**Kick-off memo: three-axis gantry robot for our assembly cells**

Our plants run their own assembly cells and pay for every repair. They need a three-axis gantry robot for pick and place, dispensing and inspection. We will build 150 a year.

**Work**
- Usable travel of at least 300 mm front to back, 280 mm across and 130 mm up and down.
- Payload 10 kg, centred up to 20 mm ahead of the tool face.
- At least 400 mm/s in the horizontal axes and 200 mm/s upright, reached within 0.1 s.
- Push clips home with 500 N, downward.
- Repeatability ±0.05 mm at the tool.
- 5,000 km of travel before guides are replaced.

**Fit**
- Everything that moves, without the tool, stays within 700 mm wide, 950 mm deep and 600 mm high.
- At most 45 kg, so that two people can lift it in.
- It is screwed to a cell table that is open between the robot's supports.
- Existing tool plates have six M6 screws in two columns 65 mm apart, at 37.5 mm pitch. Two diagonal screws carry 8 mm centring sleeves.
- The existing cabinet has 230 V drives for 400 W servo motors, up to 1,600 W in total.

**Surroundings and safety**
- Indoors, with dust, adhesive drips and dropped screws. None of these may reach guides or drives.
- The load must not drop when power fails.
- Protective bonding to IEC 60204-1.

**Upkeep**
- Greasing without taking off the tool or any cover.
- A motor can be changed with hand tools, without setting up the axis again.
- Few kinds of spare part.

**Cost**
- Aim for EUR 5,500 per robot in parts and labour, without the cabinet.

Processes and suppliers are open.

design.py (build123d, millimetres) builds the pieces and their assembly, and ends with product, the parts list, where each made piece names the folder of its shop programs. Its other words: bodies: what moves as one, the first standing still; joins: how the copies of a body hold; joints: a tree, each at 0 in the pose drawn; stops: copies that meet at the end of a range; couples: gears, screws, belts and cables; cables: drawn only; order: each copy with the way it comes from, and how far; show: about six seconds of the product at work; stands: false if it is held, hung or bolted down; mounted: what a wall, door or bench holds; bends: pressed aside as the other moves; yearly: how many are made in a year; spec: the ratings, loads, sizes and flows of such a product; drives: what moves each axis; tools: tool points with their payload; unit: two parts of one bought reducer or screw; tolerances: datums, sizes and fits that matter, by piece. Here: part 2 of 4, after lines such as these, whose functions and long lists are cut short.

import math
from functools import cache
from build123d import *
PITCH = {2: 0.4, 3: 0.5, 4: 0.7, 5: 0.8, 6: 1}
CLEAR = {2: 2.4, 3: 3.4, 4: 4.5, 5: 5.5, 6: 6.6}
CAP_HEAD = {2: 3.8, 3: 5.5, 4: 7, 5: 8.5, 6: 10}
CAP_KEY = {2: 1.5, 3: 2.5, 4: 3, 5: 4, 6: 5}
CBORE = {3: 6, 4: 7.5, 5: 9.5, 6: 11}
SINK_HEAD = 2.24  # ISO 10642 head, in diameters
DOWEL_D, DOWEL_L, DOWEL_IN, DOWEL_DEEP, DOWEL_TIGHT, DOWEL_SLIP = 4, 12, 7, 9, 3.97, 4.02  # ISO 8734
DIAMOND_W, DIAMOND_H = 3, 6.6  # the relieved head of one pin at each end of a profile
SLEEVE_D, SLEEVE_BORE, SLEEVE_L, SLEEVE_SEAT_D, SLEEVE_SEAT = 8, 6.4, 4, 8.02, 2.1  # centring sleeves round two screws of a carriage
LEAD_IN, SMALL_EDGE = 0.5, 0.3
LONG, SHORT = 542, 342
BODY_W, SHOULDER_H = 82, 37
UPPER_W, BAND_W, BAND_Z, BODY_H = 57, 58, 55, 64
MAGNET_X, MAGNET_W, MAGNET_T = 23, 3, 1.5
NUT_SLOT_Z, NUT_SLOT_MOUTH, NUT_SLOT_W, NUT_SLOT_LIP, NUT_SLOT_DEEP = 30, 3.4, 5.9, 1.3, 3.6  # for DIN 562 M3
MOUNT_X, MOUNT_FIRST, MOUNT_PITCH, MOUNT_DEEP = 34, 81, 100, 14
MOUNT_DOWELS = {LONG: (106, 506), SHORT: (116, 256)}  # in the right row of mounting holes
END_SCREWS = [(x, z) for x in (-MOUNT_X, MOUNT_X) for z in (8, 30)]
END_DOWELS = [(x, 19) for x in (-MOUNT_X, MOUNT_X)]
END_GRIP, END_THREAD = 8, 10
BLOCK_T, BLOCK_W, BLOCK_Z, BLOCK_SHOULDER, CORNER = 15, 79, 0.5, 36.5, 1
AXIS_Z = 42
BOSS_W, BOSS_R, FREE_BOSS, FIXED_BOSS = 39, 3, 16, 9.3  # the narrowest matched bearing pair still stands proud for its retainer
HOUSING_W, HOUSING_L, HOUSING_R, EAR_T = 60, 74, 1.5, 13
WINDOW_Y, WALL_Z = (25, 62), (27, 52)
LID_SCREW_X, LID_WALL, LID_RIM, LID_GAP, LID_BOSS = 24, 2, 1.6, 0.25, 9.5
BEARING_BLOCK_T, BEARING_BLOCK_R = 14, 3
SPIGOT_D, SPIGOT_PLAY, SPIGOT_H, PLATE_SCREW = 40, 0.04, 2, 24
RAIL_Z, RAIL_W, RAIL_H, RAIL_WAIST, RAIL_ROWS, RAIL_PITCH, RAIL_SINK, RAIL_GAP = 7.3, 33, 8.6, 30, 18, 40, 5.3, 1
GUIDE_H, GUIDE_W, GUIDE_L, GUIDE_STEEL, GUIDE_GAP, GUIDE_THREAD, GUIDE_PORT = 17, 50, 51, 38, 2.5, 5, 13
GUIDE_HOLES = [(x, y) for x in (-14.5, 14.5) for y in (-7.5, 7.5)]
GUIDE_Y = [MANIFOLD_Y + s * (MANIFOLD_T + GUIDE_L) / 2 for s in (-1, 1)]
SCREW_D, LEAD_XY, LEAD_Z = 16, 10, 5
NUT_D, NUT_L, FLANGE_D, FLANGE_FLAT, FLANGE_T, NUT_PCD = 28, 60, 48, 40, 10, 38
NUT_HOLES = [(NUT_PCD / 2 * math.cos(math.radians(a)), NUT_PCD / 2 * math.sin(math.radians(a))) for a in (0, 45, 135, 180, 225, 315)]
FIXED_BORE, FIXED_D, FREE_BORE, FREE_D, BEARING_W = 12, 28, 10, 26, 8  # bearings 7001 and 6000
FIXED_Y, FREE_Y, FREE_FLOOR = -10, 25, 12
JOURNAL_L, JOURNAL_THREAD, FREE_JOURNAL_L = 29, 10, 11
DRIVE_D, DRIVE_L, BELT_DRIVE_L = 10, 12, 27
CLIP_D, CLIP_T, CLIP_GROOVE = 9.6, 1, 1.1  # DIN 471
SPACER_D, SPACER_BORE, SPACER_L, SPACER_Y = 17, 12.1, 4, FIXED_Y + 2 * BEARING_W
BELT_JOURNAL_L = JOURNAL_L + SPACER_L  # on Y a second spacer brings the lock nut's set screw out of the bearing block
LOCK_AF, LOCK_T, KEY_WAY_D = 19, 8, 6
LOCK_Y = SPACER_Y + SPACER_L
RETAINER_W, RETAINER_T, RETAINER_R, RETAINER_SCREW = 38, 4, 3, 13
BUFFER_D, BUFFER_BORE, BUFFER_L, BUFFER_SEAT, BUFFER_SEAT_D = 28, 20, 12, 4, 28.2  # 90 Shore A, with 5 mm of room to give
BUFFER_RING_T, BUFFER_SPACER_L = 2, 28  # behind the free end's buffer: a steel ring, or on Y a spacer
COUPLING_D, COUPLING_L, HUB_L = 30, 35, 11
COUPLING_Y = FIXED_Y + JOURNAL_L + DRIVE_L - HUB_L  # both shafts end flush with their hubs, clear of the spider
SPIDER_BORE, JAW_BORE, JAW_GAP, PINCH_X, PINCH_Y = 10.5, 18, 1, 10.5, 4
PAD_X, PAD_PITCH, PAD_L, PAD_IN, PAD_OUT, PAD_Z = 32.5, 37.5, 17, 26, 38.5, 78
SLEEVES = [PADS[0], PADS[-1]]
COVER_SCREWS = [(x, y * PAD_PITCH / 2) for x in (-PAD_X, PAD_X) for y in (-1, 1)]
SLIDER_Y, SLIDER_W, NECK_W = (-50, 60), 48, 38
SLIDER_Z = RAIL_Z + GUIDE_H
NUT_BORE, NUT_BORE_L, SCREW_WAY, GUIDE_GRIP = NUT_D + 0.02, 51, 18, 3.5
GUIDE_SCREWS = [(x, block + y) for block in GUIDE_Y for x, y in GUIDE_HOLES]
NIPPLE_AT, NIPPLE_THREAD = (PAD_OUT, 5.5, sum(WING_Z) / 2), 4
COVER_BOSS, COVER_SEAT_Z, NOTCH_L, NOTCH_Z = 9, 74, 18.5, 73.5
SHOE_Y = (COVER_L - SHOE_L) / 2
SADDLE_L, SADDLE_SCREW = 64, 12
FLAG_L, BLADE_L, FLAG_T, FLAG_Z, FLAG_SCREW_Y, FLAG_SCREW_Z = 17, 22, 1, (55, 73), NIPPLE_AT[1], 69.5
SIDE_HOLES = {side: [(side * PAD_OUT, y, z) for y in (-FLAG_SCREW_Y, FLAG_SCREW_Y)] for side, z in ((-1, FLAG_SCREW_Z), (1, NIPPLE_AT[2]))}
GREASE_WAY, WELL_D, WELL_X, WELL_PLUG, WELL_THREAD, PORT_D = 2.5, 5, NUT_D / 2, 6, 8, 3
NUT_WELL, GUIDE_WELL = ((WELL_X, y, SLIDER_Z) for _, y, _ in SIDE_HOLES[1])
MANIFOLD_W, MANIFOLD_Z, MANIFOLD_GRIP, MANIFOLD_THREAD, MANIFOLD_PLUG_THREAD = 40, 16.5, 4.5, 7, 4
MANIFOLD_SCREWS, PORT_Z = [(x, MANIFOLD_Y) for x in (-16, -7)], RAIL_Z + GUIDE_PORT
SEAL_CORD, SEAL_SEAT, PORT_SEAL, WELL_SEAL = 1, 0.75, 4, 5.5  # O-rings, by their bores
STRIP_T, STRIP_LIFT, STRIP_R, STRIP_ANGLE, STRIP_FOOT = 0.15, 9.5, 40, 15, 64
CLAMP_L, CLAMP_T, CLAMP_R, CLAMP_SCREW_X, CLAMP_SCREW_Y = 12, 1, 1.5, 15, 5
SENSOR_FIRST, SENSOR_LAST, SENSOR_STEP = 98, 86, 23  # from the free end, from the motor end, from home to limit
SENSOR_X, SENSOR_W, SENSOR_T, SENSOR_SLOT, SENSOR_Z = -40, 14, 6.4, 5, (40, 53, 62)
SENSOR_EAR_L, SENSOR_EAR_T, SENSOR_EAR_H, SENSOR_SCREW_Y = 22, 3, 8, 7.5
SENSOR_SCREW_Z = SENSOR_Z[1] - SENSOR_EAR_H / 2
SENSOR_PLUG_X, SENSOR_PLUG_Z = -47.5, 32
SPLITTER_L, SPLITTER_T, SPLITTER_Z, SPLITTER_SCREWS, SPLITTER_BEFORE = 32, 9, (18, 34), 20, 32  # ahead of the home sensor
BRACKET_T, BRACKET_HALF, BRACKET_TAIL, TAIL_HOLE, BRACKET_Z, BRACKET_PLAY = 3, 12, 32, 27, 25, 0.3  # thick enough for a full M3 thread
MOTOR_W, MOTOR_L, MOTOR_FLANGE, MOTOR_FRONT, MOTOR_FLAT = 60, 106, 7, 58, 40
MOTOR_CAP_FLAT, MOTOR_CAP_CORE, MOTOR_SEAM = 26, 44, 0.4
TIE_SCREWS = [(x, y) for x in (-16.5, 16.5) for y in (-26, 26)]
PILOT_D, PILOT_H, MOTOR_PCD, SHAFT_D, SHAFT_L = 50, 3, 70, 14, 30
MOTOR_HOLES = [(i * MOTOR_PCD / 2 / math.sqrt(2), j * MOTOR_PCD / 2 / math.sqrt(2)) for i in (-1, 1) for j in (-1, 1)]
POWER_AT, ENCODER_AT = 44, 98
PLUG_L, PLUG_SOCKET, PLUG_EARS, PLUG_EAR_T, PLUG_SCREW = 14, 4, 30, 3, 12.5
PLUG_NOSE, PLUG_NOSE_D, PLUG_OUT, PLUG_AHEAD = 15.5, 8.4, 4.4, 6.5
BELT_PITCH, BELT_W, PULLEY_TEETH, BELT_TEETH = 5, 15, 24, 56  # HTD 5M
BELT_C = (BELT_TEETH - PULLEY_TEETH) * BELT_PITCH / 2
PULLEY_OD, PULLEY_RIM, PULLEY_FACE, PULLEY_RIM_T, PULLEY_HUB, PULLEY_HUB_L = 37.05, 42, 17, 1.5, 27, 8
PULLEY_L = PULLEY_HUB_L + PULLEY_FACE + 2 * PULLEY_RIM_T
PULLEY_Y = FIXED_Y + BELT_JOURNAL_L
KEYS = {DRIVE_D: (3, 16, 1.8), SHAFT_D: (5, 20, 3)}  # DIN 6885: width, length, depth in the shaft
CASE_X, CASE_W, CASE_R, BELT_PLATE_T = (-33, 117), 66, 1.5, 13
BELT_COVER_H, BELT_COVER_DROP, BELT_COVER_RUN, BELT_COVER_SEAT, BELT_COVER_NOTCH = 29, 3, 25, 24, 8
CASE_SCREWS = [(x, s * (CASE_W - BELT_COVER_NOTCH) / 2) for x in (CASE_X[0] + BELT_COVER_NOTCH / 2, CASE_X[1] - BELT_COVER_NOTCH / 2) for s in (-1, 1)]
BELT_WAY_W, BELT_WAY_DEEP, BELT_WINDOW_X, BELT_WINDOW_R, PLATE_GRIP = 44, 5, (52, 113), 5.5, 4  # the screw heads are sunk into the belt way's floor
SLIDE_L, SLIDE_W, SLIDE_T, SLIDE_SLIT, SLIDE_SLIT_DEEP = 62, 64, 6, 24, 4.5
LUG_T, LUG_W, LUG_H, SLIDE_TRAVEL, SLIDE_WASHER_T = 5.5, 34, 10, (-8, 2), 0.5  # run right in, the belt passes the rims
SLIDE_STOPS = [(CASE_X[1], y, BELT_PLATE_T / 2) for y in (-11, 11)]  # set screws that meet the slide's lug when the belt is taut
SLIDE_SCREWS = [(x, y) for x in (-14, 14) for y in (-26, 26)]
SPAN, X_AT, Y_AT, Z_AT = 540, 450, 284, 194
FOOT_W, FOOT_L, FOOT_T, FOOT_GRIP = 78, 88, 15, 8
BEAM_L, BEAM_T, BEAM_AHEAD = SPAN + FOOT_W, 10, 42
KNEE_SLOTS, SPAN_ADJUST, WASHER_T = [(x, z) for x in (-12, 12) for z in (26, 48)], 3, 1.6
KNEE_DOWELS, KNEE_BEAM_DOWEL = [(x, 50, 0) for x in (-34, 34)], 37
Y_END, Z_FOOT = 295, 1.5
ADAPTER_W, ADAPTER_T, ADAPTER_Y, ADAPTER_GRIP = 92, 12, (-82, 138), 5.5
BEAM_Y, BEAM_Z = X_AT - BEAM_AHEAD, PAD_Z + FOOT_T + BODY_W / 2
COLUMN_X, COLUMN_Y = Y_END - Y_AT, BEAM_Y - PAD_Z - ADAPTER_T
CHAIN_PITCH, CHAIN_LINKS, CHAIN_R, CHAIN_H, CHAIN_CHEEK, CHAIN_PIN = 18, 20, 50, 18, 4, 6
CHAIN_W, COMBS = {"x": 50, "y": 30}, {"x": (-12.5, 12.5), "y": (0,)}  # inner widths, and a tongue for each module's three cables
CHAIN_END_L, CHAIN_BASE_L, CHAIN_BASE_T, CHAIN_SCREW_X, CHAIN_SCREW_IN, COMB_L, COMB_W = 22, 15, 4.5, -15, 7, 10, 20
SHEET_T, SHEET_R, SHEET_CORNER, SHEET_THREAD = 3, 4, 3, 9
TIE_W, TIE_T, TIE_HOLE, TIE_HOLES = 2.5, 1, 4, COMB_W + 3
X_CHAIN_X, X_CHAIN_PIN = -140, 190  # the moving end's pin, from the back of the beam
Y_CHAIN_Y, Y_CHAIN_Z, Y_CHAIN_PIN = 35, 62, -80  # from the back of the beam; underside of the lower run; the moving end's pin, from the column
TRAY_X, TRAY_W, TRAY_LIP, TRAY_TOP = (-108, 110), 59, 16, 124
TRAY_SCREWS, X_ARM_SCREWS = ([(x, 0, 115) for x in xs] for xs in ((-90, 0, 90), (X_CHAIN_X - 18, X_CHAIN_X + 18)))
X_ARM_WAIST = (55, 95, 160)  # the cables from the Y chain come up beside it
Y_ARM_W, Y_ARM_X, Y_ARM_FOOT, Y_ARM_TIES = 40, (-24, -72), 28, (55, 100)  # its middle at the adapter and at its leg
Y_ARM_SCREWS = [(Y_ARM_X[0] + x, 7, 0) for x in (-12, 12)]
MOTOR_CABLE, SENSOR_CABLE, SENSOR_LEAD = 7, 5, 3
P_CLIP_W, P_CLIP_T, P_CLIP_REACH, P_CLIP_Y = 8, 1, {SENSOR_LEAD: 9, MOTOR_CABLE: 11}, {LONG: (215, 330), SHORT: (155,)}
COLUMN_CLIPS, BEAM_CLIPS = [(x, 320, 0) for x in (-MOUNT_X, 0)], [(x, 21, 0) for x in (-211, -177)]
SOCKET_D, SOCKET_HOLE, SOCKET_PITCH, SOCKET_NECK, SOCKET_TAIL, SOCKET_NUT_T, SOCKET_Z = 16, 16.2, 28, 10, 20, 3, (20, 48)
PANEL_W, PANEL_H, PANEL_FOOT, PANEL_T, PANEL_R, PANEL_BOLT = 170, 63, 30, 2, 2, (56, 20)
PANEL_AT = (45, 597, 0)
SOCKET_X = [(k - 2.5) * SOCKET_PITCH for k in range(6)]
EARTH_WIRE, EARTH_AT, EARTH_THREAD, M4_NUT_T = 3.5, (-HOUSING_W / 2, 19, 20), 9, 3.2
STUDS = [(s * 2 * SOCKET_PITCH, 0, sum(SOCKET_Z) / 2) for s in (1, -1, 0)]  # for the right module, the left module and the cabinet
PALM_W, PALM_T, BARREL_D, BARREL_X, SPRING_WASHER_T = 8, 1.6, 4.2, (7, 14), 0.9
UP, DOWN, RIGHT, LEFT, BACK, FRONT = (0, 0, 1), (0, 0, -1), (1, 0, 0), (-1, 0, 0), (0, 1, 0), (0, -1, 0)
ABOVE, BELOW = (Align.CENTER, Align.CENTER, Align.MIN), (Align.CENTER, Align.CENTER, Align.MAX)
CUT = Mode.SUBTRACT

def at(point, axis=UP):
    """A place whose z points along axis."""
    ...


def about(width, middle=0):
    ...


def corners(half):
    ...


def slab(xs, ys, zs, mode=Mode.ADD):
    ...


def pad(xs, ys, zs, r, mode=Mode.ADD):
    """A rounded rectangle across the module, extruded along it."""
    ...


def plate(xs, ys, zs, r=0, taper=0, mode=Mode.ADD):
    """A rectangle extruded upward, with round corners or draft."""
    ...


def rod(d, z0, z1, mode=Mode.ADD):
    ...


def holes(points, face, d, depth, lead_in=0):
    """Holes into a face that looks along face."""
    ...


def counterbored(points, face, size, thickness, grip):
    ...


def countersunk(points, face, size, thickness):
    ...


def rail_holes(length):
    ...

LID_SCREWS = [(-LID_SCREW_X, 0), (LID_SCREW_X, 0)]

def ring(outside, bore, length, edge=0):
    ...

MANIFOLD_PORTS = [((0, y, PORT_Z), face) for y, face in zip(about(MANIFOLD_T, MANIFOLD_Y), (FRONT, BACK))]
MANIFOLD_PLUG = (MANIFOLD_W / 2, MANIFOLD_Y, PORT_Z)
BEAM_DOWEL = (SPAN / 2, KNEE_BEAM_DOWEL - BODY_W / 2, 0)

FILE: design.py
def bent_sheet(xs, *line):
    """Sheet on the left of a line of y and z with square corners."""
    with BuildSketch(Plane.YZ.offset(xs[0])) as section:
        normals = [(Vector(b) - Vector(a)).normalized().rotate(Axis.Z, 90) * SHEET_T for a, b in zip(line, line[1:])]
        far = [Vector(p) + before + after for p, before, after in zip(line, [Vector(), *normals], [*normals, Vector()])]
        Polygon(*line, *[(p.X, p.Y) for p in reversed(far)], align=None)
        for outer, inner in zip(line[1:-1], far[1:-1]):
            fillet(section.vertices().sort_by_distance(inner)[0], SHEET_R)
            fillet(section.vertices().sort_by_distance(Vector(outer))[0], SHEET_R + SHEET_T)
    extrude(section.sketch, amount=xs[1] - xs[0])


def chain_screws(axis):
    return [(CHAIN_SCREW_X, y) for y in about(CHAIN_W[axis] - 2 * CHAIN_SCREW_IN)]


def travel(length, backing=BUFFER_RING_T):
    """A carriage's places from where the nut's flange meets one buffer to where the slider meets the other."""
    return (BLOCK_T + FREE_BOSS - BUFFER_SEAT + backing + BUFFER_L + FLANGE_T - SLIDER_Y[0],
            BLOCK_T + length + FIXED_Y - RETAINER_T - BUFFER_L - SLIDER_Y[1])


# The tray and the X arm are drawn from the back of the beam, the Y arm from the top of the adapter's front face.
X_CHAIN_FIXED = X_CHAIN_PIN + sum(travel(LONG)) / 2 - X_AT
Y_CHAIN_FIXED = Y_CHAIN_PIN + Y_END - sum(travel(LONG, BUFFER_SPACER_L)) / 2
TRAY_LINE = [(0, TRAY_TOP), (0, Y_CHAIN_Z - SHEET_T), (TRAY_W + SHEET_T, Y_CHAIN_Z - SHEET_T), (TRAY_W + SHEET_T, Y_CHAIN_Z + TRAY_LIP)]
TRAY_HOLES = [(Y_CHAIN_FIXED + x, Y_CHAIN_Y + y, Y_CHAIN_Z) for x, y in chain_screws("y")]
X_ARM_X, X_ARM_L = about(CHAIN_W["x"] + 2 * CHAIN_CHEEK, X_CHAIN_X), X_CHAIN_PIN - CHAIN_END_L + CHAIN_BASE_L
X_ARM_LINE = [(0, TRAY_TOP), (0, 2 * CHAIN_R - SHEET_T), (X_ARM_L, 2 * CHAIN_R - SHEET_T)]
X_ARM_NOTCH = [(X_ARM_X[0], X_ARM_WAIST[0]), (X_CHAIN_X, X_ARM_WAIST[1]), (X_CHAIN_X, X_ARM_WAIST[2]), (X_ARM_X[0], X_ARM_WAIST[2])]
X_ARM_HOLES = [(X_CHAIN_X + y, X_CHAIN_PIN + x, 2 * CHAIN_R) for x, y in chain_screws("x")]
ADAPTER_TOP, BEAM_BEHIND = BEAM_Z + ADAPTER_Y[1], BEAM_Y + BEAM_T - COLUMN_Y
Y_ARM_L, Y_ARM_Z = BEAM_BEHIND + TRAY_W + SHEET_T, Y_CHAIN_Z + 2 * CHAIN_R - ADAPTER_TOP
Y_ARM_LINE = [(BEAM_BEHIND + Y_CHAIN_Y - CHAIN_W["y"] / 2 - CHAIN_CHEEK, Y_ARM_Z - SHEET_T), (Y_ARM_L, Y_ARM_Z - SHEET_T), (Y_ARM_L, SHEET_T), (CORNER, SHEET_T)]
Y_ARM_FOOT_X = about(Y_ARM_FOOT, Y_CHAIN_PIN - CHAIN_END_L + CHAIN_BASE_L - Y_ARM_FOOT / 2)
Y_ARM_HOLES = [(Y_CHAIN_PIN + x, BEAM_BEHIND + Y_CHAIN_Y + y, Y_ARM_Z) for x, y in chain_screws("y")]
Y_ARM_TIE_AT = [(round(Y_ARM_X[0] + (Y_ARM_X[1] - Y_ARM_X[0]) * y / Y_ARM_L), y, SHEET_T) for y in Y_ARM_TIES]
Y_ARM_TIE_HOLES = [(hole, y, z) for x, y, z in Y_ARM_TIE_AT for hole in about(TIE_HOLES, x)]


def make_chain_tray():  # carries the lower run of the Y chain
    with BuildPart() as part:
        bent_sheet(TRAY_X, *TRAY_LINE)
        holes(TRAY_SCREWS, FRONT, CLEAR[4], SHEET_T)
        holes(TRAY_HOLES, UP, CLEAR[4], SHEET_T)
    return part.part


def make_x_chain_arm():
    with BuildPart() as part:
        bent_sheet(X_ARM_X, *X_ARM_LINE)
        with BuildSketch(Plane.XY.offset(2 * CHAIN_R)) as notch:
            Polygon(*X_ARM_NOTCH, align=None)
            fillet(notch.vertices().group_by(Axis.X)[-1], SHEET_CORNER)
        extrude(amount=-SHEET_T, mode=CUT)
        holes(X_ARM_SCREWS, FRONT, CLEAR[4], SHEET_T)
        holes(X_ARM_HOLES, UP, CLEAR[4], SHEET_T)
    return part.part


def y_arm_edge(side):
    """The straight stretches of the Y arm's left (0) or right (1) edge: on its foot, its leg and its top."""
    foot, leg, root = Y_ARM_FOOT_X[side], *(about(Y_ARM_W, x)[side] for x in reversed(Y_ARM_X))
    (toe, low), knee = Y_ARM_LINE[0], Y_ARM_L - SHEET_T - SHEET_R
    return [(foot, toe, low), (foot, knee, low)], [(foot, Y_ARM_L, Y_ARM_Z + SHEET_R), (leg, Y_ARM_L, -SHEET_R)], [(leg, knee, SHEET_T), (root, *Y_ARM_LINE[-1])]


def make_y_chain_arm():  # reaches from the adapter over the Y motor and down behind the beam
    with BuildPart() as part:
        bent_sheet((Y_ARM_FOOT_X[0], 0), *Y_ARM_LINE)
        for side, outside in enumerate((Y_ARM_FOOT_X[0] - CORNER, CORNER)):
            ((foot, _, low), _), ((_, _, lower), (leg, _, upper)), ((_, knee, _), (root, tip, _)) = y_arm_edge(side)
            with BuildSketch(Plane.XY.offset(upper)):
                Polygon((root, tip), (leg, knee), (leg, Y_ARM_L), (outside, Y_ARM_L), (outside, tip), align=None)
            extrude(amount=SHEET_T - upper, dir=UP, mode=CUT)
            with BuildSketch(Plane.XZ):
                Polygon((leg, upper), (foot, lower), (foot, low), (outside, low), (outside, upper), align=None)
            extrude(amount=Y_ARM_L, dir=BACK, mode=CUT)
        holes(Y_ARM_SCREWS, DOWN, CLEAR[4], SHEET_T)
        holes(Y_ARM_HOLES, UP, CLEAR[4], SHEET_T)
        holes(Y_ARM_TIE_HOLES, UP, TIE_HOLE, SHEET_T)
    return part.part


def make_connector_panel():
    with BuildPart() as part:
        with BuildSketch(Plane.YZ) as section:
            Polygon((-PANEL_T, 0), (PANEL_FOOT, 0), (PANEL_FOOT, PANEL_T), (0, PANEL_T), (0, PANEL_H), (-PANEL_T, PANEL_H), align=None)
            fillet(section.vertices().sort_by_distance((0, PANEL_T, 0))[0], PANEL_R)
            fillet(section.vertices().sort_by_distance((-PANEL_T, 0, 0))[0], PANEL_R + PANEL_T)
        extrude(amount=PANEL_W / 2, both=True)
        holes([(x, 0, z) for x in SOCKET_X for z in SOCKET_Z], BACK, SOCKET_HOLE, PANEL_T)  # for M12 sockets with an M16 shell
        holes(STUDS, BACK, CLEAR[4], PANEL_T)
        holes([(s * PANEL_BOLT[0], PANEL_BOLT[1], PANEL_T) for s in (-1, 1)], UP, CLEAR[6], PANEL_T)
    return part.part


# ---- Bought units
def rail_bar(ys, play, mode=Mode.ADD):
    w, n, h = RAIL_W / 2 + play, RAIL_WAIST / 2 + play, RAIL_H
    half = [(w, 0), (w, 0.45 * h), (n, 0.58 * h), (n, 0.68 * h), (w, 0.8 * h), (w, 0.95 * h + play), (w - 0.05 * h, h + play)]
    with BuildSketch(Plane.XZ.offset(-ys[1])) as section:
        Polygon(*half, *[(-x, z) for x, z in reversed(half)], align=None)
    extrude(section.sketch, amount=ys[1] - ys[0], mode=mode)


def make_rail(length):
    ends = BLOCK_T + RAIL_GAP, BLOCK_T + length - RAIL_GAP
    with BuildPart() as part:
        slab(about(RAIL_W), ends, (0, RAIL_H))
        chamfer(part.edges().filter_by(Axis.Z), 2)  # leads the blocks on
        rail_bar(ends, 0, Mode.INTERSECT)
        mouths = [(x, y, RAIL_H) for x, y in rail_holes(length)]
        holes(mouths, UP, CBORE[4], RAIL_SINK)
        holes(mouths, UP, CLEAR[4], RAIL_H)
    return part.part


@cache
def make_guide_block():
    with BuildPart() as part:
        slab(about(GUIDE_W), about(GUIDE_STEEL), (GUIDE_GAP, GUIDE_H))
        chamfer(part.edges().filter_by(Axis.Y).group_by(Axis.Z)[-1], LEAD_IN)
        slab(about(GUIDE_W - 1), about(GUIDE_L), (GUIDE_GAP, GUIDE_H - 0.6))  # return caps and end seals
        rail_bar(about(GUIDE_L), 0.05, CUT)
        holes([(x, y, GUIDE_H) for x, y in GUIDE_HOLES], UP, 4, GUIDE_THREAD)
        holes([(0, GUIDE_L / 2, GUIDE_PORT)], BACK, PORT_D, (GUIDE_L - GUIDE_STEEL) / 2)  # grease port to the ball circuits
    return part.part


def key_seat(d, z):
    """The floor of a keyway in the +x side of a shaft along z."""
    return Plane((d / 2 - KEYS[d][2], 0, z), UP, RIGHT)


def keyway(d, z):
    width, length, deep = KEYS[d]
    with BuildSketch(key_seat(d, z)) as outline:
        SlotOverall(length, width)
    extrude(outline.sketch, amount=deep, mode=CUT)


def make_key(d):
    width, length, _ = KEYS[d]
    with BuildPart() as part:
        with BuildSketch():
            SlotOverall(length, width)
        extrude(amount=width)
        chamfer(part.edges().filter_by(Axis.Z, reverse=True), {3: 0.2, 5: 0.3}[width])
    return part.part


def thread_length(length):
    return BLOCK_T + length + FIXED_Y - FREE_Y


SCREW_KEY_AT = BELT_JOURNAL_L + BELT_DRIVE_L - KEYS[DRIVE_D][1] / 2 - 1


def make_ball_screw(length, keyed=False):
    top = thread_length(length)
    journal, drive = (BELT_JOURNAL_L, BELT_DRIVE_L) if keyed else (JOURNAL_L, DRIVE_L)
    with BuildPart() as part:
        rod(SCREW_D, 0, top)
        rod(FIXED_BORE, -journal, 0)
        rod(DRIVE_D, -journal - drive, 0)
        rod(FREE_BORE, top, top + FREE_JOURNAL_L)
        rims = part.edges().filter_by(GeomType.CIRCLE).sort_by(Axis.Z)
        chamfer([rims[0], rims[-1]], LEAD_IN)
        with Locations((0, 0, top + BEARING_W)):
            add(ring(SCREW_D, CLIP_D, CLIP_GROOVE), mode=CUT)
        if keyed:
            keyway(DRIVE_D, -SCREW_KEY_AT)
    return part.part


@cache
def make_ball_nut():
    end = NUT_L - FLANGE_T
    with BuildPart() as part:
        rod(FLANGE_D, -FLANGE_T, 0)
        slab(about(FLANGE_D + 2), about(FLANGE_FLAT), (-FLANGE_T, 0), Mode.INTERSECT)
        rod(NUT_D, 0, end)
        chamfer(part.faces().sort_by(Axis.Z)[-1].edges(), 0.8)
        holes([(x, y, 0) for x, y in NUT_HOLES], UP, CLEAR[5], FLANGE_T)
        rod(SCREW_D, -FLANGE_T, end, CUT)
        holes([(0, 0, end)], UP, 22, 1)  # the wipers lie below the end faces
        holes([(0, 0, -FLANGE_T)], DOWN, 22, 1)
        with PolarLocations(NUT_D / 2, 2):  # a grease hole meets the slider's well whichever way round the nut goes in
            holes([(0, 0, NUT_WELL[1] - SLIDER_Y[0])], RIGHT, PORT_D, NUT_D / 2)
    return part.part


def make_inner_ring(bore):
    return ring(bore + 5.1, bore, BEARING_W)


def make_outer_ring(bore, outside):
    """With its balls and seals, which lie back from the faces."""
    with BuildPart() as part:
        add(ring(outside, outside - 5, BEARING_W, SMALL_EDGE))
        with Locations((0, 0, 0.5)):
            add(ring(outside - 4, bore + 5.2, BEARING_W - 1))
    return part.part


def make_circlip():  # DIN 471
    with BuildPart() as part:
        with BuildSketch() as outline:
            with Locations((0, 0.36)):
                Circle(CLIP_D / 2 + 1.44)
            with Locations((0, -7)):
                Rectangle(8.4, 8)
                Rectangle(2.4, 8, mode=CUT)
            Circle(CLIP_D / 2 + 3.3, mode=Mode.INTERSECT)
            Circle(CLIP_D / 2, mode=CUT)
            fillet(outline.vertices(), 0.27)
            with Locations((-2.7, -6), (2.7, -6)):
                Circle(0.75, mode=CUT)
        extrude(amount=CLIP_T)
    return part.part


def hexagon(across, z0, z1, mode=Mode.ADD):
    with BuildSketch(Plane.XY.offset(z0)) as outline:
        RegularPolygon(across / 2, 6, major_radius=False)
    extrude(outline.sketch, amount=z1 - z0, mode=mode)


def make_lock_nut():
    with BuildPart() as part:
        hexagon(LOCK_AF, 0, LOCK_T)
        rod(FIXED_BORE, 0, LOCK_T, CUT)
        holes([(0, LOCK_AF / 2, LOCK_T / 2)], BACK, 4, LOCK_AF / 2)
    return part.part


def jaws(turns, z0, z1):
    """Sectors of 45 degrees: a hub's jaws, or the spider's legs."""
    with BuildSketch(Plane.XY.offset(z0)) as outline:
        for turn in turns:
            Polygon((0, 0), *[(COUPLING_D * math.cos(math.radians(turn + a)), COUPLING_D * math.sin(math.radians(turn + a))) for a in (-22.5, 22.5)], align=None)
        Circle(COUPLING_D / 2, mode=Mode.INTERSECT)
        Circle(JAW_BORE / 2, mode=CUT)
    extrude(outline.sketch, amount=z1 - z0)


def make_coupling_hub(bore, jaw):
    """Clamping hub; its screw comes from the +y side, and its first jaw stands at the angle jaw."""
    with BuildPart() as part:
        rod(COUPLING_D, 0, HUB_L)
        jaws((jaw, jaw + 180), HUB_L, COUPLING_L - HUB_L - JAW_GAP)
        holes([(0, 0, 0)], DOWN, bore, HUB_L, LEAD_IN)
        slab((0, COUPLING_D), about(1), (0, HUB_L), CUT)
        counterbored([(PINCH_X, COUPLING_D / 2, HUB_L / 2)], BACK, 3, COUPLING_D / 2, PINCH_Y)
        holes([(PINCH_X, 0, HUB_L / 2)], BACK, 3, COUPLING_D / 2)
    return part.part


def make_coupling_spider():
    with BuildPart() as part:
        add(ring(JAW_BORE, SPIDER_BORE, COUPLING_L - 2 * HUB_L))
        jaws((0, 90, 180, 270), 0, COUPLING_L - 2 * HUB_L)
    return part.part


ROTOR = [(SHAFT_D, -14, SHAFT_L), (30, -62, -14), (10, -84, -62), (32, -92, -84)]  # shaft, magnets, rear journal, encoder disc


@cache
def make_motor():
    half = MOTOR_W / 2
    with BuildPart() as part:
        plate(about(MOTOR_W), about(MOTOR_W), (-MOTOR_FLANGE, 0), CORNER)
        rod(PILOT_D, 0, PILOT_H)
        chamfer(part.faces().sort_by(Axis.Z)[-1].edges(), LEAD_IN)
        with BuildSketch():  # stator housing, fluted for the flange screws
            RectangleRounded(MOTOR_W, MOTOR_FLAT, CORNER)
            RectangleRounded(MOTOR_FLAT, MOTOR_W, CORNER)
        extrude(amount=-MOTOR_FRONT)
        with BuildSketch(Plane.XY.offset(-MOTOR_FRONT)):  # rear cap over brake and encoder
            RectangleRounded(MOTOR_W, MOTOR_CAP_FLAT, CORNER)
            RectangleRounded(MOTOR_CAP_FLAT, MOTOR_W, CORNER)
            RectangleRounded(MOTOR_CAP_CORE, MOTOR_FLAT - 2, CORNER)
            RectangleRounded(MOTOR_FLAT - 2, MOTOR_CAP_CORE, CORNER)
            with Locations((half / 2, 0)):
                RectangleRounded(half, MOTOR_FLAT - 2, CORNER)
        extrude(amount=MOTOR_FRONT - MOTOR_L)
        with Locations(*TIE_SCREWS):  # heads of the tie screws
            rod(CAP_HEAD[3], -MOTOR_FRONT - 3, -MOTOR_FRONT)
        for x, y in TIE_SCREWS:
            with BuildSketch(Plane.XY.offset(-MOTOR_FRONT - 3)), Locations((x, y)):
                RegularPolygon(CAP_KEY[3] / 2, 6, major_radius=False)
            extrude(amount=1.5, mode=CUT)
        with BuildSketch(Plane.XY.offset(-MOTOR_FRONT), Plane.XY.offset(-MOTOR_FLANGE - MOTOR_SEAM)):  # seams at both ends of the stator housing
            Rectangle(MOTOR_W, MOTOR_W)
            Rectangle(MOTOR_W - 2 * MOTOR_SEAM, MOTOR_W - 2 * MOTOR_SEAM, mode=CUT)
        extrude(amount=MOTOR_SEAM, mode=CUT)
        holes([(x, y, 0) for x, y in MOTOR_HOLES], UP, CLEAR[5], MOTOR_FLANGE)
        for back in (POWER_AT, ENCODER_AT):  # keyed sockets
            slab((half, half + PLUG_SOCKET), about(10), about(8, -back))
            slab((half, half + PLUG_SOCKET), (3, 5), (2 - back, 4 - back), CUT)
            holes([(half, y, -back) for y in (-PLUG_SCREW, PLUG_SCREW)], RIGHT, 2, 4)
        for d, z0, z1 in ROTOR:
            rod(d + (0.1 if d <= SHAFT_D else 1), z0 - 0.05, z1 + 0.05, CUT)
    return part.part


@cache
def make_motor_rotor():
    with BuildPart() as part:
        for d, z0, z1 in ROTOR:
            rod(d, z0, z1)
        chamfer(part.faces().sort_by(Axis.Z)[-1].edges(), LEAD_IN)
        keyway(SHAFT_D, SHAFT_L / 2)
    return part.part


def make_motor_plug(width, height, way):
    """Angled plug, drawn on the motor's socket; its lead leaves along way."""
    with BuildPart() as part:
        slab((0, height), about(width), about(PLUG_L))
        chamfer(part.faces().sort_by(Axis.X)[-1].edges(), LEAD_IN)
        slab((0, PLUG_EAR_T), about(PLUG_EARS), about(8))
        with Locations(at((PLUG_OUT, 0, PLUG_AHEAD), way)):
            Cylinder(PLUG_NOSE_D / 2, PLUG_NOSE, align=ABOVE)
        slab((0, PLUG_SOCKET + 0.2), about(10.2), (-4.1, 2.1), CUT)
        slab((0, PLUG_SOCKET + 0.2), (-5.1, 3.1), about(8.2), CUT)
        holes([(PLUG_EAR_T, y, 0) for y in (-PLUG_SCREW, PLUG_SCREW)], RIGHT, CLEAR[2], PLUG_EAR_T)
    return part.part


def make_pulley(bore):
    width, _, deep = KEYS[bore]
    with BuildSketch() as groove:
        Polygon((0.3, 1.63), (-2.16, 1.53), (-2.16, -1.53), (0.3, -1.63), align=None)
        fillet(groove.vertices().sort_by(Axis.X)[:2], 1.48)
    with BuildPart() as part:
        with BuildSketch(Plane.XY.offset(PULLEY_HUB_L + PULLEY_RIM_T)):
            Circle(PULLEY_OD / 2)
            with PolarLocations(PULLEY_OD / 2, PULLEY_TEETH):
                add(groove.sketch, mode=CUT)
        extrude(amount=PULLEY_FACE)
        for z in (PULLEY_HUB_L, PULLEY_L - PULLEY_RIM_T):
            rod(PULLEY_RIM, z, z + PULLEY_RIM_T)
        rod(PULLEY_HUB, 0, PULLEY_HUB_L)
        rod(bore, 0, PULLEY_L, CUT)
        slab((0, bore / 2 - deep + width + 0.2), about(width), (0, PULLEY_L), CUT)
        holes([(PULLEY_HUB / 2, 0, PULLEY_HUB_L / 2)], RIGHT, 4, PULLEY_HUB / 2)
        holes([(0, PULLEY_HUB / 2, PULLEY_HUB_L / 2)], BACK, 4, PULLEY_HUB / 2)
    return part.part


def belt_point(s, out):
    """The point s along the belt's pitch line from the top of the screw's pulley, and so far outside it."""
    r = PULLEY_TEETH * BELT_PITCH / (2 * math.pi)
    lap, s = divmod(s, BELT_C + math.pi * r)
    turn = max(s - BELT_C, 0) / r
    x, y = min(s, BELT_C) + (r + out) * math.sin(turn), (r + out) * math.cos(turn)
    return (BELT_C - x, -y) if lap % 2 else (x, y)


def make_belt():
    flank = [(0.58, 2.51), (1.07, 2.18), (1.44, 1.54), (1.55, 0.55)]
    tooth = [(-s, deep) for s, deep in reversed(flank)] + flank
    with BuildPart() as part:
        with BuildSketch():
            with Locations((BELT_C / 2, 0)):
                SlotCenterToCenter(BELT_C, PULLEY_TEETH * BELT_PITCH / math.pi + 2.3)
            Polygon(*reversed([belt_point(k * BELT_PITCH + s, -deep) for k in range(BELT_TEETH) for s, deep in tooth]), align=None, mode=CUT)
        extrude(amount=BELT_W / 2, both=True)
    return part.part


def make_sensor():
    ear = -BODY_W / 2 - BRACKET_T
    with BuildPart() as part:
        slab(about(SENSOR_W, SENSOR_X), about(SENSOR_T), (SENSOR_Z[0], SENSOR_Z[2]))
        slab(about(SENSOR_SLOT, SENSOR_X), about(SENSOR_T), SENSOR_Z[1:], CUT)
        with BuildSketch(Plane.YZ.offset(ear)):
            with Locations((0, SENSOR_SCREW_Z)):
                RectangleRounded(SENSOR_EAR_L, SENSOR_EAR_H, 2)
        extrude(amount=-SENSOR_EAR_T)
        slab(about(6, SENSOR_PLUG_X), about(SENSOR_T + 1), (SENSOR_PLUG_Z, SENSOR_Z[0] + 2))  # its plug
        holes([(ear, y, SENSOR_SCREW_Z) for y in (-SENSOR_SCREW_Y, SENSOR_SCREW_Y)], RIGHT, CLEAR[3], SENSOR_EAR_T)
    return part.part


def make_sensor_splitter():
    """Moulded onto its three sensor leads and onto the cable that leaves its underside."""
    with BuildPart() as part:
        pad((-BODY_W / 2 - SPLITTER_T, -BODY_W / 2), about(SPLITTER_L), SPLITTER_Z, CORNER)
        holes([(-BODY_W / 2, y, NUT_SLOT_Z) for y in about(SPLITTER_SCREWS)], RIGHT, CLEAR[3], SPLITTER_T)
    return part.part


def make_chain_end(axis, pinned):
    """End link of a cable chain; x runs from its pin into the chain. It has the pins for the next link, or the holes."""
    inside, comb = CHAIN_W[axis], (CHAIN_BASE_T - SHEET_T, CHAIN_BASE_T)
    with BuildPart() as part:
        with BuildSketch(Plane.XZ), Locations((0, CHAIN_H / 2)):
            Circle(CHAIN_H / 2)
            Rectangle(CHAIN_END_L, CHAIN_H, align=(Align.MAX, Align.CENTER))
        extrude(amount=inside / 2 + CHAIN_CHEEK, both=True)
        slab((-CHAIN_END_L, CHAIN_H), about(inside), (0, CHAIN_H), CUT)
        with Locations(*[at((0, y, CHAIN_H / 2), face) for y, face in zip(about(inside), (BACK, FRONT))]):
            rod(CHAIN_PIN, -CHAIN_CHEEK, CHAIN_CHEEK / 2, Mode.ADD if pinned else CUT)
        slab((-CHAIN_END_L, CHAIN_BASE_L - CHAIN_END_L), about(inside), (0, CHAIN_BASE_T))
        for y in COMBS[axis]:
            slab((-CHAIN_END_L - COMB_L, -CHAIN_END_L), about(COMB_W, y), comb)
            slab((-CHAIN_END_L - COMB_L, TIE_W - CHAIN_END_L - COMB_L), about(COMB_W + 2 * TIE_T, y), comb)
        countersunk([(x, y, CHAIN_BASE_T) for x, y in chain_screws(axis)], UP, 4, CHAIN_BASE_T)
    return part.part


def make_cable_tie():
    """Drawn shut round three cables that run along y, and round the tongue or sheet under them."""
    with BuildPart() as part:
        with BuildSketch(Plane.XZ) as loop:
            with Locations((0, (MOTOR_CABLE - SHEET_T) / 2)):
                RectangleRounded(COMB_W + 2 * TIE_T, MOTOR_CABLE + SHEET_T + 2 * TIE_T, 2 * TIE_T)
                Rectangle(COMB_W, MOTOR_CABLE + SHEET_T, mode=CUT)
        extrude(loop.sketch, amount=TIE_W / 2, both=True)
        slab(about(TIE_W + 2), about(TIE_W + 2), (MOTOR_CABLE, MOTOR_CABLE + 3.5))
    return part.part


def make_magnet_strip(length):
    with BuildPart() as part:
        slab(about(MAGNET_W), (0, length), (0, MAGNET_T))
    return part.part


def socket_shell():
    """Rear-mounted M16 shell, with the boot that is moulded onto its lead."""
    rod(SOCKET_D, -9, SOCKET_NECK)
    rod(20, -3, 0)
    rod(10, -SOCKET_TAIL, -9)


def make_socket(pins):
    """M12 panel socket with a keyed insert."""
    with BuildPart() as part:
        socket_shell()
        rod(12, 1, SOCKET_NECK, CUT)
        rod(8.4, 1, SOCKET_NECK - 0.5)
        slab(about(1), (3.8, 5), (1, SOCKET_NECK), CUT)
        with PolarLocations(2.6, pins - 1):
            rod(1, 2, SOCKET_NECK, CUT)
        rod(1, 2, SOCKET_NECK, CUT)
    return part.part


def make_power_socket():
    """It has the pins, so that the live lead from the cabinet ends in shrouded contacts."""
    mouth = SOCKET_NECK + 9
    with BuildPart() as part:
        socket_shell()
        rod(12, SOCKET_NECK, mouth)
        rod(9.6, SOCKET_NECK, mouth, CUT)
        slab(about(1), (4.2, 5), (SOCKET_NECK, mouth))
        with PolarLocations(3, 6):
            rod(1, SOCKET_NECK, mouth - 2)
    return part.part


def make_socket_nut():
    with BuildPart() as part:
        hexagon(19, 0, SOCKET_NUT_T)
        rod(SOCKET_D, 0, SOCKET_NUT_T, CUT)
    return part.part


def make_earth_lug():
    with BuildPart() as part:
        with BuildSketch():
            Circle(PALM_W / 2)
            Polygon((0, -PALM_W / 2), (BARREL_X[0] + 1, -BARREL_D / 2), (BARREL_X[0] + 1, BARREL_D / 2), (0, PALM_W / 2), align=None)
            Circle(4.3 / 2, mode=CUT)
        extrude(amount=PALM_T)
        with Locations(at((0, 0, BARREL_D / 2), RIGHT)):
            rod(BARREL_D - 0.1, *BARREL_X)
            rod(2.6, BARREL_X[0] + 1, BARREL_X[1], CUT)
    return part.part


def make_cable_clip(d):
    eye, reach = d + 2 * P_CLIP_T, P_CLIP_REACH[d]
    with BuildPart() as part:
        slab(about(P_CLIP_W), (-P_CLIP_W / 2, reach), (0, 2 * P_CLIP_T))
        with Locations(at((0, reach, eye / 2), RIGHT)):
            rod(eye, *about(P_CLIP_W))
            rod(d, *about(P_CLIP_W), CUT)
        holes([(0, 0, 0)], DOWN, CLEAR[3], 2 * P_CLIP_T)
    return part.part


def make_seal(bore):
    with BuildPart() as part:
        Torus((bore + SEAL_CORD) / 2, SEAL_CORD / 2)
    return part.part


def make_grease_nipple():
    """Funnel type, DIN 3405, for a pointed nozzle."""
    with BuildPart() as part:
        hexagon(4.5, 0, 1.6)
        shank(3, NIPPLE_THREAD)
        holes([(0, 0, 1.6)], UP, 1.2, 1.4, 1.2)
        rod(1.6, -NIPPLE_THREAD, -0.5, CUT)
    return part.part


# ---- Fasteners
def shank(size, length):
    tip = 0.6 * PITCH[size]
    rod(size, tip - length, 0)
    with Locations((0, 0, -length)):
        Cone(size / 2 - tip, size / 2, tip, align=ABOVE)


@cache
def make_cap_screw(size, length):
    with BuildPart() as part:
        rod(CAP_HEAD[size], 0, size)
        chamfer(part.faces().sort_by(Axis.Z)[-1].edges(), size / 10)
        shank(size, length)
        hexagon(CAP_KEY[size], 0.45 * size, size, CUT)
    return part.part


@cache
def make_button_screw(length):
    """ISO 7380 M3."""
    with BuildPart() as part:
        with BuildSketch(Plane.XZ):
            with BuildLine():
                Polyline((1.3, 1.65), (0, 1.65), (0, 0), (2.85, 0), (2.85, 0.25))
                RadiusArc((1.3, 1.65), (2.85, 0.25), 3)
            make_face()
        revolve(axis=Axis.Z)
        shank(3, length)
        hexagon(2, 0.5, 1.65, CUT)
    return part.part


@cache
def make_countersunk_screw(size, length):
    with BuildPart() as part:
        Cone(size / 2, SINK_HEAD * size / 2, (SINK_HEAD - 1) * size / 2, align=BELOW)
        shank(size, length)
        hexagon(CAP_KEY[size] - 0.5, -0.44 * size, 0, CUT)
    return part.part

@cache
def make_set_screw(size, length=None):
    """ISO 4026, as long as it is thick unless a length is given."""
    with BuildPart() as part:
        shank(size, length or size)
        hexagon(size / 2, -0.38 * size, 0, CUT)
    return part.part


def make_lock_screw():
    with BuildPart() as part:
        rod(4, 0.9, 4)
        chamfer(part.edges().filter_by(GeomType.CIRCLE), 0.6 * PITCH[4])
        rod(1.9, 0, 1.9, CUT)
        hexagon(2, 2.5, 4, CUT)
    return part.part


def make_lock_screw_tip():
    with BuildPart() as part:
        rod(1.9, 0, 1.9)
        chamfer(part.edges().sort_by(Axis.Z)[0], 0.15)
    return part.part


def make_beam_washer():  # ISO 7089 M6
    return ring(12, 6.4, WASHER_T)


def make_slide_washer():  # ISO 7092 M4
    return ring(8, 4.3, SLIDE_WASHER_T)


def make_earth_washer():  # DIN 127 B M4, pressed flat
    with BuildPart() as part:
        add(ring(7.6, 4.6, SPRING_WASHER_T))
        slab((0, 4), about(0.3), (0, SPRING_WASHER_T), CUT)
    return part.part


def make_hex_nut():  # ISO 4032 M4
    with BuildPart() as part:
        rod(8.2, 0, M4_NUT_T)
        chamfer(part.edges().filter_by(GeomType.CIRCLE), 0.5)
        hexagon(7, 0, M4_NUT_T, Mode.INTERSECT)
        Hole(2)
    return part.part


def make_centring_sleeve():
    return ring(SLEEVE_D, SLEEVE_BORE, SLEEVE_L, 0.2)


def make_dowel():
    with BuildPart() as part:
        rod(DOWEL_D, 0, DOWEL_L)
        chamfer(part.edges().filter_by(GeomType.CIRCLE), 0.4)
    return part.part


def make_diamond_pin():  # its lands stand across the line to the round dowel
    with BuildPart() as part:
        add(make_dowel())
        with BuildSketch(Plane.XY.offset(DOWEL_IN)):
            Circle(DOWEL_D)
            Polygon((DIAMOND_W / 2, 0), (0, DIAMOND_H / 2), (-DIAMOND_W / 2, 0), (0, -DIAMOND_H / 2), align=None, mode=CUT)
        extrude(amount=DOWEL_L - DOWEL_IN, mode=CUT)
    return part.part


def make_square_nut():  # DIN 562 M3
    with BuildPart() as part:
        Box(5.5, 5.5, 1.8, align=ABOVE)
        Hole(1.5)
    return part.part


# ---- The four modules: place, profile length, carriage position, and the bodies that carry, slide and turn
MODULES = {
    "right": dict(place=Location((SPAN / 2, 0, 0)), length=LONG, carriage=X_AT, fixed="base", slides="bridge", turns="right screw"),
    "left": dict(place=Location((-SPAN / 2, 0, 0)), length=LONG, carriage=X_AT, fixed="base", slides="bridge", turns="left screw"),
    "y": dict(place=Location(Plane((Y_END, BEAM_Y, BEAM_Z), UP, FRONT)), length=LONG, carriage=Y_AT, fixed="bridge", slides="column", turns="y screw", rotor="y rotor"),
    "z": dict(place=Location(Plane((COLUMN_X, COLUMN_Y, Z_FOOT), RIGHT, FRONT)), length=SHORT, carriage=Z_AT, fixed="column", slides="tool carriage", turns="z screw"),
}
ALL, XS, XY, INLINE, Y, Z = list(MODULES), ["right", "left"], ["right", "left", "y"], ["right", "left", "z"], ["y"], ["z"]
HERE, QUARTER, TURNED = Location(), Rot(0, 0, 90), Rot(0, 0, 180)


def datum(module, where):
    """A module's free end, carriage, motor end, motor flange or belt plate, in the product."""
    m = MODULES[module]
    end = Pos(0, BLOCK_T + m["length"], 0)
    flange = at((BELT_C, BEARING_BLOCK_T - SLIDE_T, AXIS_Z), BACK) if module == "y" else at((0, HOUSING_L, AXIS_Z), FRONT)
    return m["place"] * {"free": HERE, "carriage": Pos(0, m["carriage"], 0), "end": end, "motor": end * flange,
                         "case": end * at((0, BEARING_BLOCK_T, AXIS_Z), BACK)}[where]


def seat(modules, where, places=(HERE,), body=None):
    """Module, body and place of each copy."""
    body = body or ("slides" if where == "carriage" else "fixed")
    return [(m, MODULES[m][body], datum(m, where) * p) for m in modules for p in places]


def on(body, places):
    return [("gantry", body, p) for p in places]


def on_axis(y, way=BACK):
    return at((0, y, AXIS_Z), way)


def on_left(x, ys, z, way=LEFT):
    return [at((x, y, z), way) for y in ys]


STRIP_TOP, BRACKET_OUT = BODY_H + STRIP_T, -BODY_W / 2 - BRACKET_T
END_SENSORS = (-SENSOR_LAST - SENSOR_STEP, -SENSOR_LAST)
FIRST_SCREWS = about(2 * SENSOR_SCREW_Y, SENSOR_FIRST)
LAST_SCREWS = (END_SENSORS[0] - SENSOR_SCREW_Y, END_SENSORS[1] + SENSOR_SCREW_Y)
BUFFER_FLOOR = BLOCK_T + FREE_BOSS - BUFFER_SEAT
GUIDE_PAIR = [Pos(0, y, RAIL_Z) * turn for y, turn in zip(GUIDE_Y, (HERE, TURNED))]
SPLITTER_Y = END_SENSORS[0] - SPLITTER_BEFORE
LOCK_SCREW, SECOND_SPACER = at((-FIXED_BORE / 2, LOCK_Y + LOCK_T / 2, AXIS_Z), LEFT), Pos(0, SPACER_L, 0)
SCREW_HUB, MOTOR_HUB = on_axis(COUPLING_Y) * QUARTER, on_axis(COUPLING_Y + COUPLING_L, FRONT)
SCREW_PULLEY, MOTOR_PULLEY = on_axis(PULLEY_Y + PULLEY_L, FRONT), Pos(BELT_C, 0, 0) * on_axis(PULLEY_Y - PULLEY_HUB_L)
FEET = [Pos(s * SPAN / 2, X_AT, PAD_Z) for s in (1, -1)]
KNEES = [Pos(s * SPAN / 2, BEAM_Y + BEAM_T, PAD_Z + FOOT_T) for s in (1, -1)]
BEAM = at((0, BEAM_Y + BEAM_T, BEAM_Z), FRONT)
ADAPTER = at((COLUMN_X, COLUMN_Y + ADAPTER_T, BEAM_Z), FRONT)
BEAM_BACK, Y_ARM = Pos(0, BEAM_Y + BEAM_T, 0), Pos(COLUMN_X, COLUMN_Y, ADAPTER_TOP)
CHAIN_ENDS = {  # body and place of the moving and of the fixed end
    "x": [("bridge", BEAM_BACK * Pos(X_CHAIN_X, X_CHAIN_PIN, 2 * CHAIN_R) * QUARTER), ("base", BEAM_BACK * Pos(X_CHAIN_X, X_CHAIN_FIXED, 0) * QUARTER)],
    "y": [("column", BEAM_BACK * Pos(COLUMN_X + Y_CHAIN_PIN, Y_CHAIN_Y, Y_CHAIN_Z + 2 * CHAIN_R)), ("bridge", BEAM_BACK * Pos(Y_CHAIN_FIXED, Y_CHAIN_Y, Y_CHAIN_Z))],
}
CHAIN_BOLTS = [(body, end * Pos(x, y, 0)) for axis, ends in CHAIN_ENDS.items() for body, end in ends if body != "base" for x, y in chain_screws(axis)]
COMB_X = -CHAIN_END_L - COMB_L / 2
P_CLIPS = {m: P_CLIP_Y[MODULES[m]["length"]] for m in ALL}
MOTOR_CLIPS = [(body, place * at(p, DOWN) * Rot(0, 0, turn)) for body, place, points in (("column", MODULES["z"]["place"], COLUMN_CLIPS), ("bridge", BEAM, BEAM_CLIPS))
               for p, turn in zip(points, (-90, 90))]
SLOT_NUTS = {m: sorted([*FIRST_SCREWS, *P_CLIPS[m], *[BLOCK_T + MODULES[m]["length"] + y for y in (*about(SPLITTER_SCREWS, SPLITTER_Y), *LAST_SCREWS)]]) for m in ALL}
ON_NUT, ON_LUG, ON_WASHER = Pos(0, 0, M4_NUT_T), Pos(0, 0, PALM_T), Pos(0, 0, SPRING_WASHER_T)
# Each earth stud is a screw that its first nut locks in the panel. The cabinet's points backward, and waits for its lug.
STUD_FEET = [Pos(PANEL_AT) * Location(Plane((x, y, z), DOWN, face)) for (x, _, z), y, face in zip(STUDS, (-PANEL_T, -PANEL_T, 0), (FRONT, FRONT, BACK))]
HOUSING_LUG, PANEL_LUGS = at(EARTH_AT, LEFT), [foot * ON_NUT for foot in STUD_FEET[:2]]
PANEL_WASHERS = [lug * ON_LUG for lug in PANEL_LUGS] + [STUD_FEET[2] * ON_NUT]
SOCKETS = [Pos(PANEL_AT) * at((x, -PANEL_T, z), BACK) for z in SOCKET_Z for x in SOCKET_X]
SOCKET_KINDS = ["Encoder", "Power", "Sensor", "Sensor", "Power", "Encoder", "Sensor", "Encoder", "Power", "Power", "Encoder", "Sensor"]


def pulley_screws(pulley, bore):
    width, _, deep = KEYS[bore]
    return [pulley * at((bore / 2 - deep + width + 4, 0, PULLEY_HUB_L / 2), RIGHT), pulley * at((0, bore / 2 + 4, PULLEY_HUB_L / 2), BACK)]


def past_spacers(place):
    return seat(INLINE, "end", [place], "turns") + seat(Y, "end", [SECOND_SPACER * place], "turns")


def end_pins(x, z):
    return seat(ALL, "free", [at((x, BLOCK_T + DOWEL_IN, z), FRONT)]) + seat(ALL, "end", [at((x, -DOWEL_IN, z), BACK)])


def dowels(place, mouths):
    """Pressed into holes of an underside."""
    return [place * at((x, y, DOWEL_IN), DOWN) for x, y, _ in mouths]


SEATS = {
    "Long profile": seat(XY, "free"),
    "Short profile": seat(Z, "free"),
    "Long rail": seat(XY, "free", [Pos(0, 0, RAIL_Z)]),
    "Short rail": seat(Z, "free", [Pos(0, 0, RAIL_Z)]),
    "Rail screw": [s for m in ALL for s in seat([m], "free", [Pos(x, y, RAIL_Z + RAIL_H - RAIL_SINK) for x, y in rail_holes(MODULES[m]["length"])])],
    "Long magnet strip": seat(XY, "free", [Pos(x, BLOCK_T, BODY_H - MAGNET_T) for x in (-MAGNET_X, MAGNET_X)]),
    "Short magnet strip": seat(Z, "free", [Pos(x, BLOCK_T, BODY_H - MAGNET_T) for x in (-MAGNET_X, MAGNET_X)]),
    "Diamond pin": end_pins(*END_DOWELS[0]),
    "Dowel": end_pins(*END_DOWELS[1]) + on("bridge", dowels(KNEES[0], KNEE_DOWELS) + dowels(BEAM, [BEAM_DOWEL]))
             + [s for m in (MODULES["y"], MODULES["z"]) for s in on(m["fixed"], dowels(m["place"], [(MOUNT_X, y, 0) for y in MOUNT_DOWELS[m["length"]]]))],
    "End block": seat(ALL, "free"),
    "End block screw": seat(ALL, "free", [at((x, BLOCK_T - END_GRIP, z), FRONT) for x, z in END_SCREWS]),
    "Motor housing": seat(INLINE, "end"),
    "Bearing block": seat(Y, "end"),
    "Housing screw": seat(ALL, "end", [at((x, END_GRIP, z), BACK) for x, z in END_SCREWS]),
    "Coupling cover": seat(INLINE, "end", [Pos(0, sum(WINDOW_Y) / 2, WALL_Z[1])]),
    "Coupling cover screw": seat(INLINE, "end", [Pos(x, sum(WINDOW_Y) / 2, WALL_Z[1] + LID_WALL) for x, _ in LID_SCREWS]),
    "Guide block": seat(XY, "carriage", GUIDE_PAIR),
    "Z guide block": seat(Z, "carriage", GUIDE_PAIR),
    "Slider": seat(ALL, "carriage"),
    "Slider screw": seat(ALL, "carriage", [Pos(x, y, SLIDER_Z + GUIDE_GRIP) for x, y in GUIDE_SCREWS]),
    "Grease nipple": seat(ALL, "carriage", [at(p, RIGHT) for p in SIDE_HOLES[1]]),
    "Well plug": seat(ALL, "carriage", [at(NUT_WELL, DOWN) * Pos(0, 0, -LEAD_IN)]),
    "Grease manifold": seat(ALL, "carriage"),
    "Manifold plug": seat(ALL, "carriage", [at(MANIFOLD_PLUG, RIGHT)]),
    "Manifold screw": seat(ALL, "carriage", [at((x, y, SLIDER_Z - MANIFOLD_GRIP), DOWN) for x, y in MANIFOLD_SCREWS]),
    "Well seal": seat(ALL, "carriage", [Pos(GUIDE_WELL) * Pos(0, 0, SEAL_SEAT / 2)]),
    "Port seal": seat(ALL, "carriage", [at(mouth, face) * Pos(0, 0, -SEAL_SEAT / 2) for mouth, face in MANIFOLD_PORTS]),
    "Centring sleeve": seat(XY, "carriage", [Pos(x, y, PAD_Z - SLEEVE_SEAT) for x, y in SLEEVES]),
    "X ball screw": seat(XS, "end", [on_axis(FIXED_Y, FRONT)], "turns"),
    "Y ball screw": seat(Y, "end", [on_axis(FIXED_Y, FRONT)], "turns"),
    "Z ball screw": seat(Z, "end", [on_axis(FIXED_Y, FRONT)], "turns"),
    "X ball nut": seat(XS, "carriage", [on_axis(SLIDER_Y[0])]),
    "Y ball nut": seat(Y, "carriage", [on_axis(SLIDER_Y[0])]),
    "Z ball nut": seat(Z, "carriage", [on_axis(SLIDER_Y[0])]),
    "Flange screw": seat(ALL, "carriage", [at((x, SLIDER_Y[0] - FLANGE_T, AXIS_Z + z), FRONT) for x, z in NUT_HOLES]),
    "Fixed bearing outer ring": seat(ALL, "end", [on_axis(FIXED_Y + k * BEARING_W) for k in (1, 0)]),
    "Fixed bearing inner ring": seat(ALL, "end", [on_axis(FIXED_Y + k * BEARING_W) for k in (1, 0)], "turns"),
    "Free bearing outer ring": seat(ALL, "free", [on_axis(FREE_Y, FRONT)]),
    "Free bearing inner ring": seat(ALL, "free", [on_axis(FREE_Y, FRONT)], "turns"),
    "Circlip": seat(ALL, "free", [on_axis(FREE_Y - BEARING_W, FRONT)], "turns"),
    "Bearing retainer": seat(ALL, "end", [on_axis(FIXED_Y, FRONT)]),
    "Retainer screw": seat(ALL, "end", [on_axis(FIXED_Y, FRONT) * Pos(x, y, RETAINER_T) for x, y in corners(RETAINER_SCREW)]),
    "Buffer ring": seat(INLINE, "free", [on_axis(BUFFER_FLOOR)]),
    "Buffer spacer": seat(Y, "free", [on_axis(BUFFER_FLOOR)]),
    "Buffer": seat(INLINE, "free", [on_axis(BUFFER_FLOOR + BUFFER_RING_T)]) + seat(Y, "free", [on_axis(BUFFER_FLOOR + BUFFER_SPACER_L)])
              + seat(ALL, "end", [on_axis(FIXED_Y - RETAINER_T, FRONT)]),
    "Bearing spacer": seat(ALL, "end", [on_axis(SPACER_Y)], "turns") + seat(Y, "end", [SECOND_SPACER * on_axis(SPACER_Y)], "turns"),
    "Lock nut": past_spacers(on_axis(LOCK_Y) * QUARTER),
    "Lock screw": past_spacers(LOCK_SCREW),
    "Lock screw tip": past_spacers(LOCK_SCREW),
    "Coupling screw hub": seat(INLINE, "end", [SCREW_HUB], "turns"),
    "Coupling spider": seat(INLINE, "end", [on_axis(COUPLING_Y + HUB_L)], "turns"),
    "Coupling motor hub": seat(INLINE, "end", [MOTOR_HUB], "turns"),
    "Coupling clamp screw": seat(INLINE, "end", [hub * at((PINCH_X, PINCH_Y, HUB_L / 2), BACK) for hub in (SCREW_HUB, MOTOR_HUB)], "turns"),
    "Servo motor": seat(XY, "motor"),
    "Servo rotor": seat(XS, "motor", body="turns") + seat(Y, "motor", body="rotor"),
    "Brake servo motor": seat(Z, "motor"),
    "Brake servo rotor": seat(Z, "motor", body="turns"),
    "Motor screw": seat(INLINE, "motor", [at((x, y, -MOTOR_FLANGE), DOWN) for x, y in MOTOR_HOLES]),
    "Y motor screw": seat(Y, "motor", [at((x, y, -MOTOR_FLANGE), DOWN) for x, y in MOTOR_HOLES]),
    "Power plug": seat(INLINE, "motor", [Pos(MOTOR_W / 2, 0, -POWER_AT)]),
    "Encoder plug": seat(INLINE, "motor", [Pos(MOTOR_W / 2, 0, -ENCODER_AT)]),
    "Y power plug": seat(Y, "motor", [Pos(MOTOR_W / 2, 0, -POWER_AT)]),
    "Y encoder plug": seat(Y, "motor", [Pos(MOTOR_W / 2, 0, -ENCODER_AT)]),
    "Plug screw": seat(ALL, "motor", [at((MOTOR_W / 2 + PLUG_EAR_T, y, -back), RIGHT) for back in (POWER_AT, ENCODER_AT) for y in (-PLUG_SCREW, PLUG_SCREW)]),
    "Belt plate": seat(Y, "case"),
    "Belt plate screw": seat(Y, "case", [Pos(x, y, PLATE_GRIP) for x, y in corners(PLATE_SCREW)]),
    "Motor slide": seat(Y, "motor"),
    "Slide washer": seat(Y, "case", [Pos(BELT_C + x, y, BELT_PLATE_T) for x, y in SLIDE_SCREWS]),
    "Slide screw": seat(Y, "case", [Pos(BELT_C + x, y, BELT_PLATE_T + SLIDE_WASHER_T) for x, y in SLIDE_SCREWS]),
    "Tension screw": seat(Y, "case", [at((CASE_X[1], 0, BELT_PLATE_T / 2), RIGHT)]),
    "Slide stop": seat(Y, "case", [at(p, RIGHT) for p in SLIDE_STOPS]),
    "Driven pulley": seat(Y, "end", [SCREW_PULLEY], "turns"),
    "Motor pulley": seat(Y, "end", [MOTOR_PULLEY], "rotor"),
    "Driven pulley key": seat(Y, "end", [on_axis(FIXED_Y) * Location(key_seat(DRIVE_D, SCREW_KEY_AT))], "turns"),
    "Motor key": seat(Y, "motor", [Location(key_seat(SHAFT_D, SHAFT_L / 2))], "rotor"),
    "Pulley set screw": seat(Y, "end", pulley_screws(SCREW_PULLEY, DRIVE_D), "turns") + seat(Y, "end", pulley_screws(MOTOR_PULLEY, SHAFT_D), "rotor"),
    "Timing belt": seat(Y, "end", [on_axis(PULLEY_Y + PULLEY_RIM_T + PULLEY_FACE / 2)]),
    "Belt cover": seat(Y, "case", [Pos(0, 0, BELT_PLATE_T)]),
    "Belt cover screw": seat(Y, "case", [Pos(x, y, BELT_PLATE_T + BELT_COVER_SEAT) for x, y in CASE_SCREWS]),
    "Strip saddle": seat(ALL, "carriage"),
    "Saddle screw": seat(ALL, "carriage", [Pos(0, y, BODY_H + STRIP_LIFT - 0.4) for y in (-SADDLE_SCREW, SADDLE_SCREW)]),
    "X sealing strip": seat(XS, "carriage", body="fixed"),
    "Y sealing strip": seat(Y, "carriage", body="fixed"),
    "Z sealing strip": seat(Z, "carriage", body="fixed"),
    "Strip clamp": seat(ALL, "free", [Pos(0, BLOCK_T, STRIP_TOP)]) + seat(ALL, "end", [Pos(0, 0, STRIP_TOP) * TURNED]),
    "Strip clamp screw": [s for where, y in (("free", BLOCK_T + CLAMP_SCREW_Y), ("end", -CLAMP_SCREW_Y))
                          for s in seat(ALL, where, [Pos(x, y, STRIP_TOP + CLAMP_T) for x in (-CLAMP_SCREW_X, CLAMP_SCREW_X)])],
    "Carriage cover": seat(ALL, "carriage"),
    "Strip shoe": seat(ALL, "carriage", [Pos(0, y, 0) for y in (-SHOE_Y, SHOE_Y)]),
    "Carriage cover screw": seat(ALL, "carriage", [Pos(x, y, COVER_SEAT_Z) for x, y in COVER_SCREWS]),
    "Sensor flag": seat(INLINE, "carriage", on_left(-PAD_OUT - FLAG_T, [0], 0, RIGHT)),
    "Long sensor flag": seat(Y, "carriage", on_left(-PAD_OUT - FLAG_T, [0], 0, RIGHT)),
    "Flag screw": seat(ALL, "carriage", on_left(-PAD_OUT - FLAG_T, about(2 * FLAG_SCREW_Y), FLAG_SCREW_Z)),
    "Single sensor bracket": seat(ALL, "free", on_left(BRACKET_OUT, [SENSOR_FIRST], 0, RIGHT)),
    "Double sensor bracket": seat(XY, "end", on_left(BRACKET_OUT, END_SENSORS[:1], 0, RIGHT))
                             + seat(Z, "end", [Pos(-BODY_W / 2, END_SENSORS[1], 0) * TURNED * at((0, 0, 0), RIGHT)]),
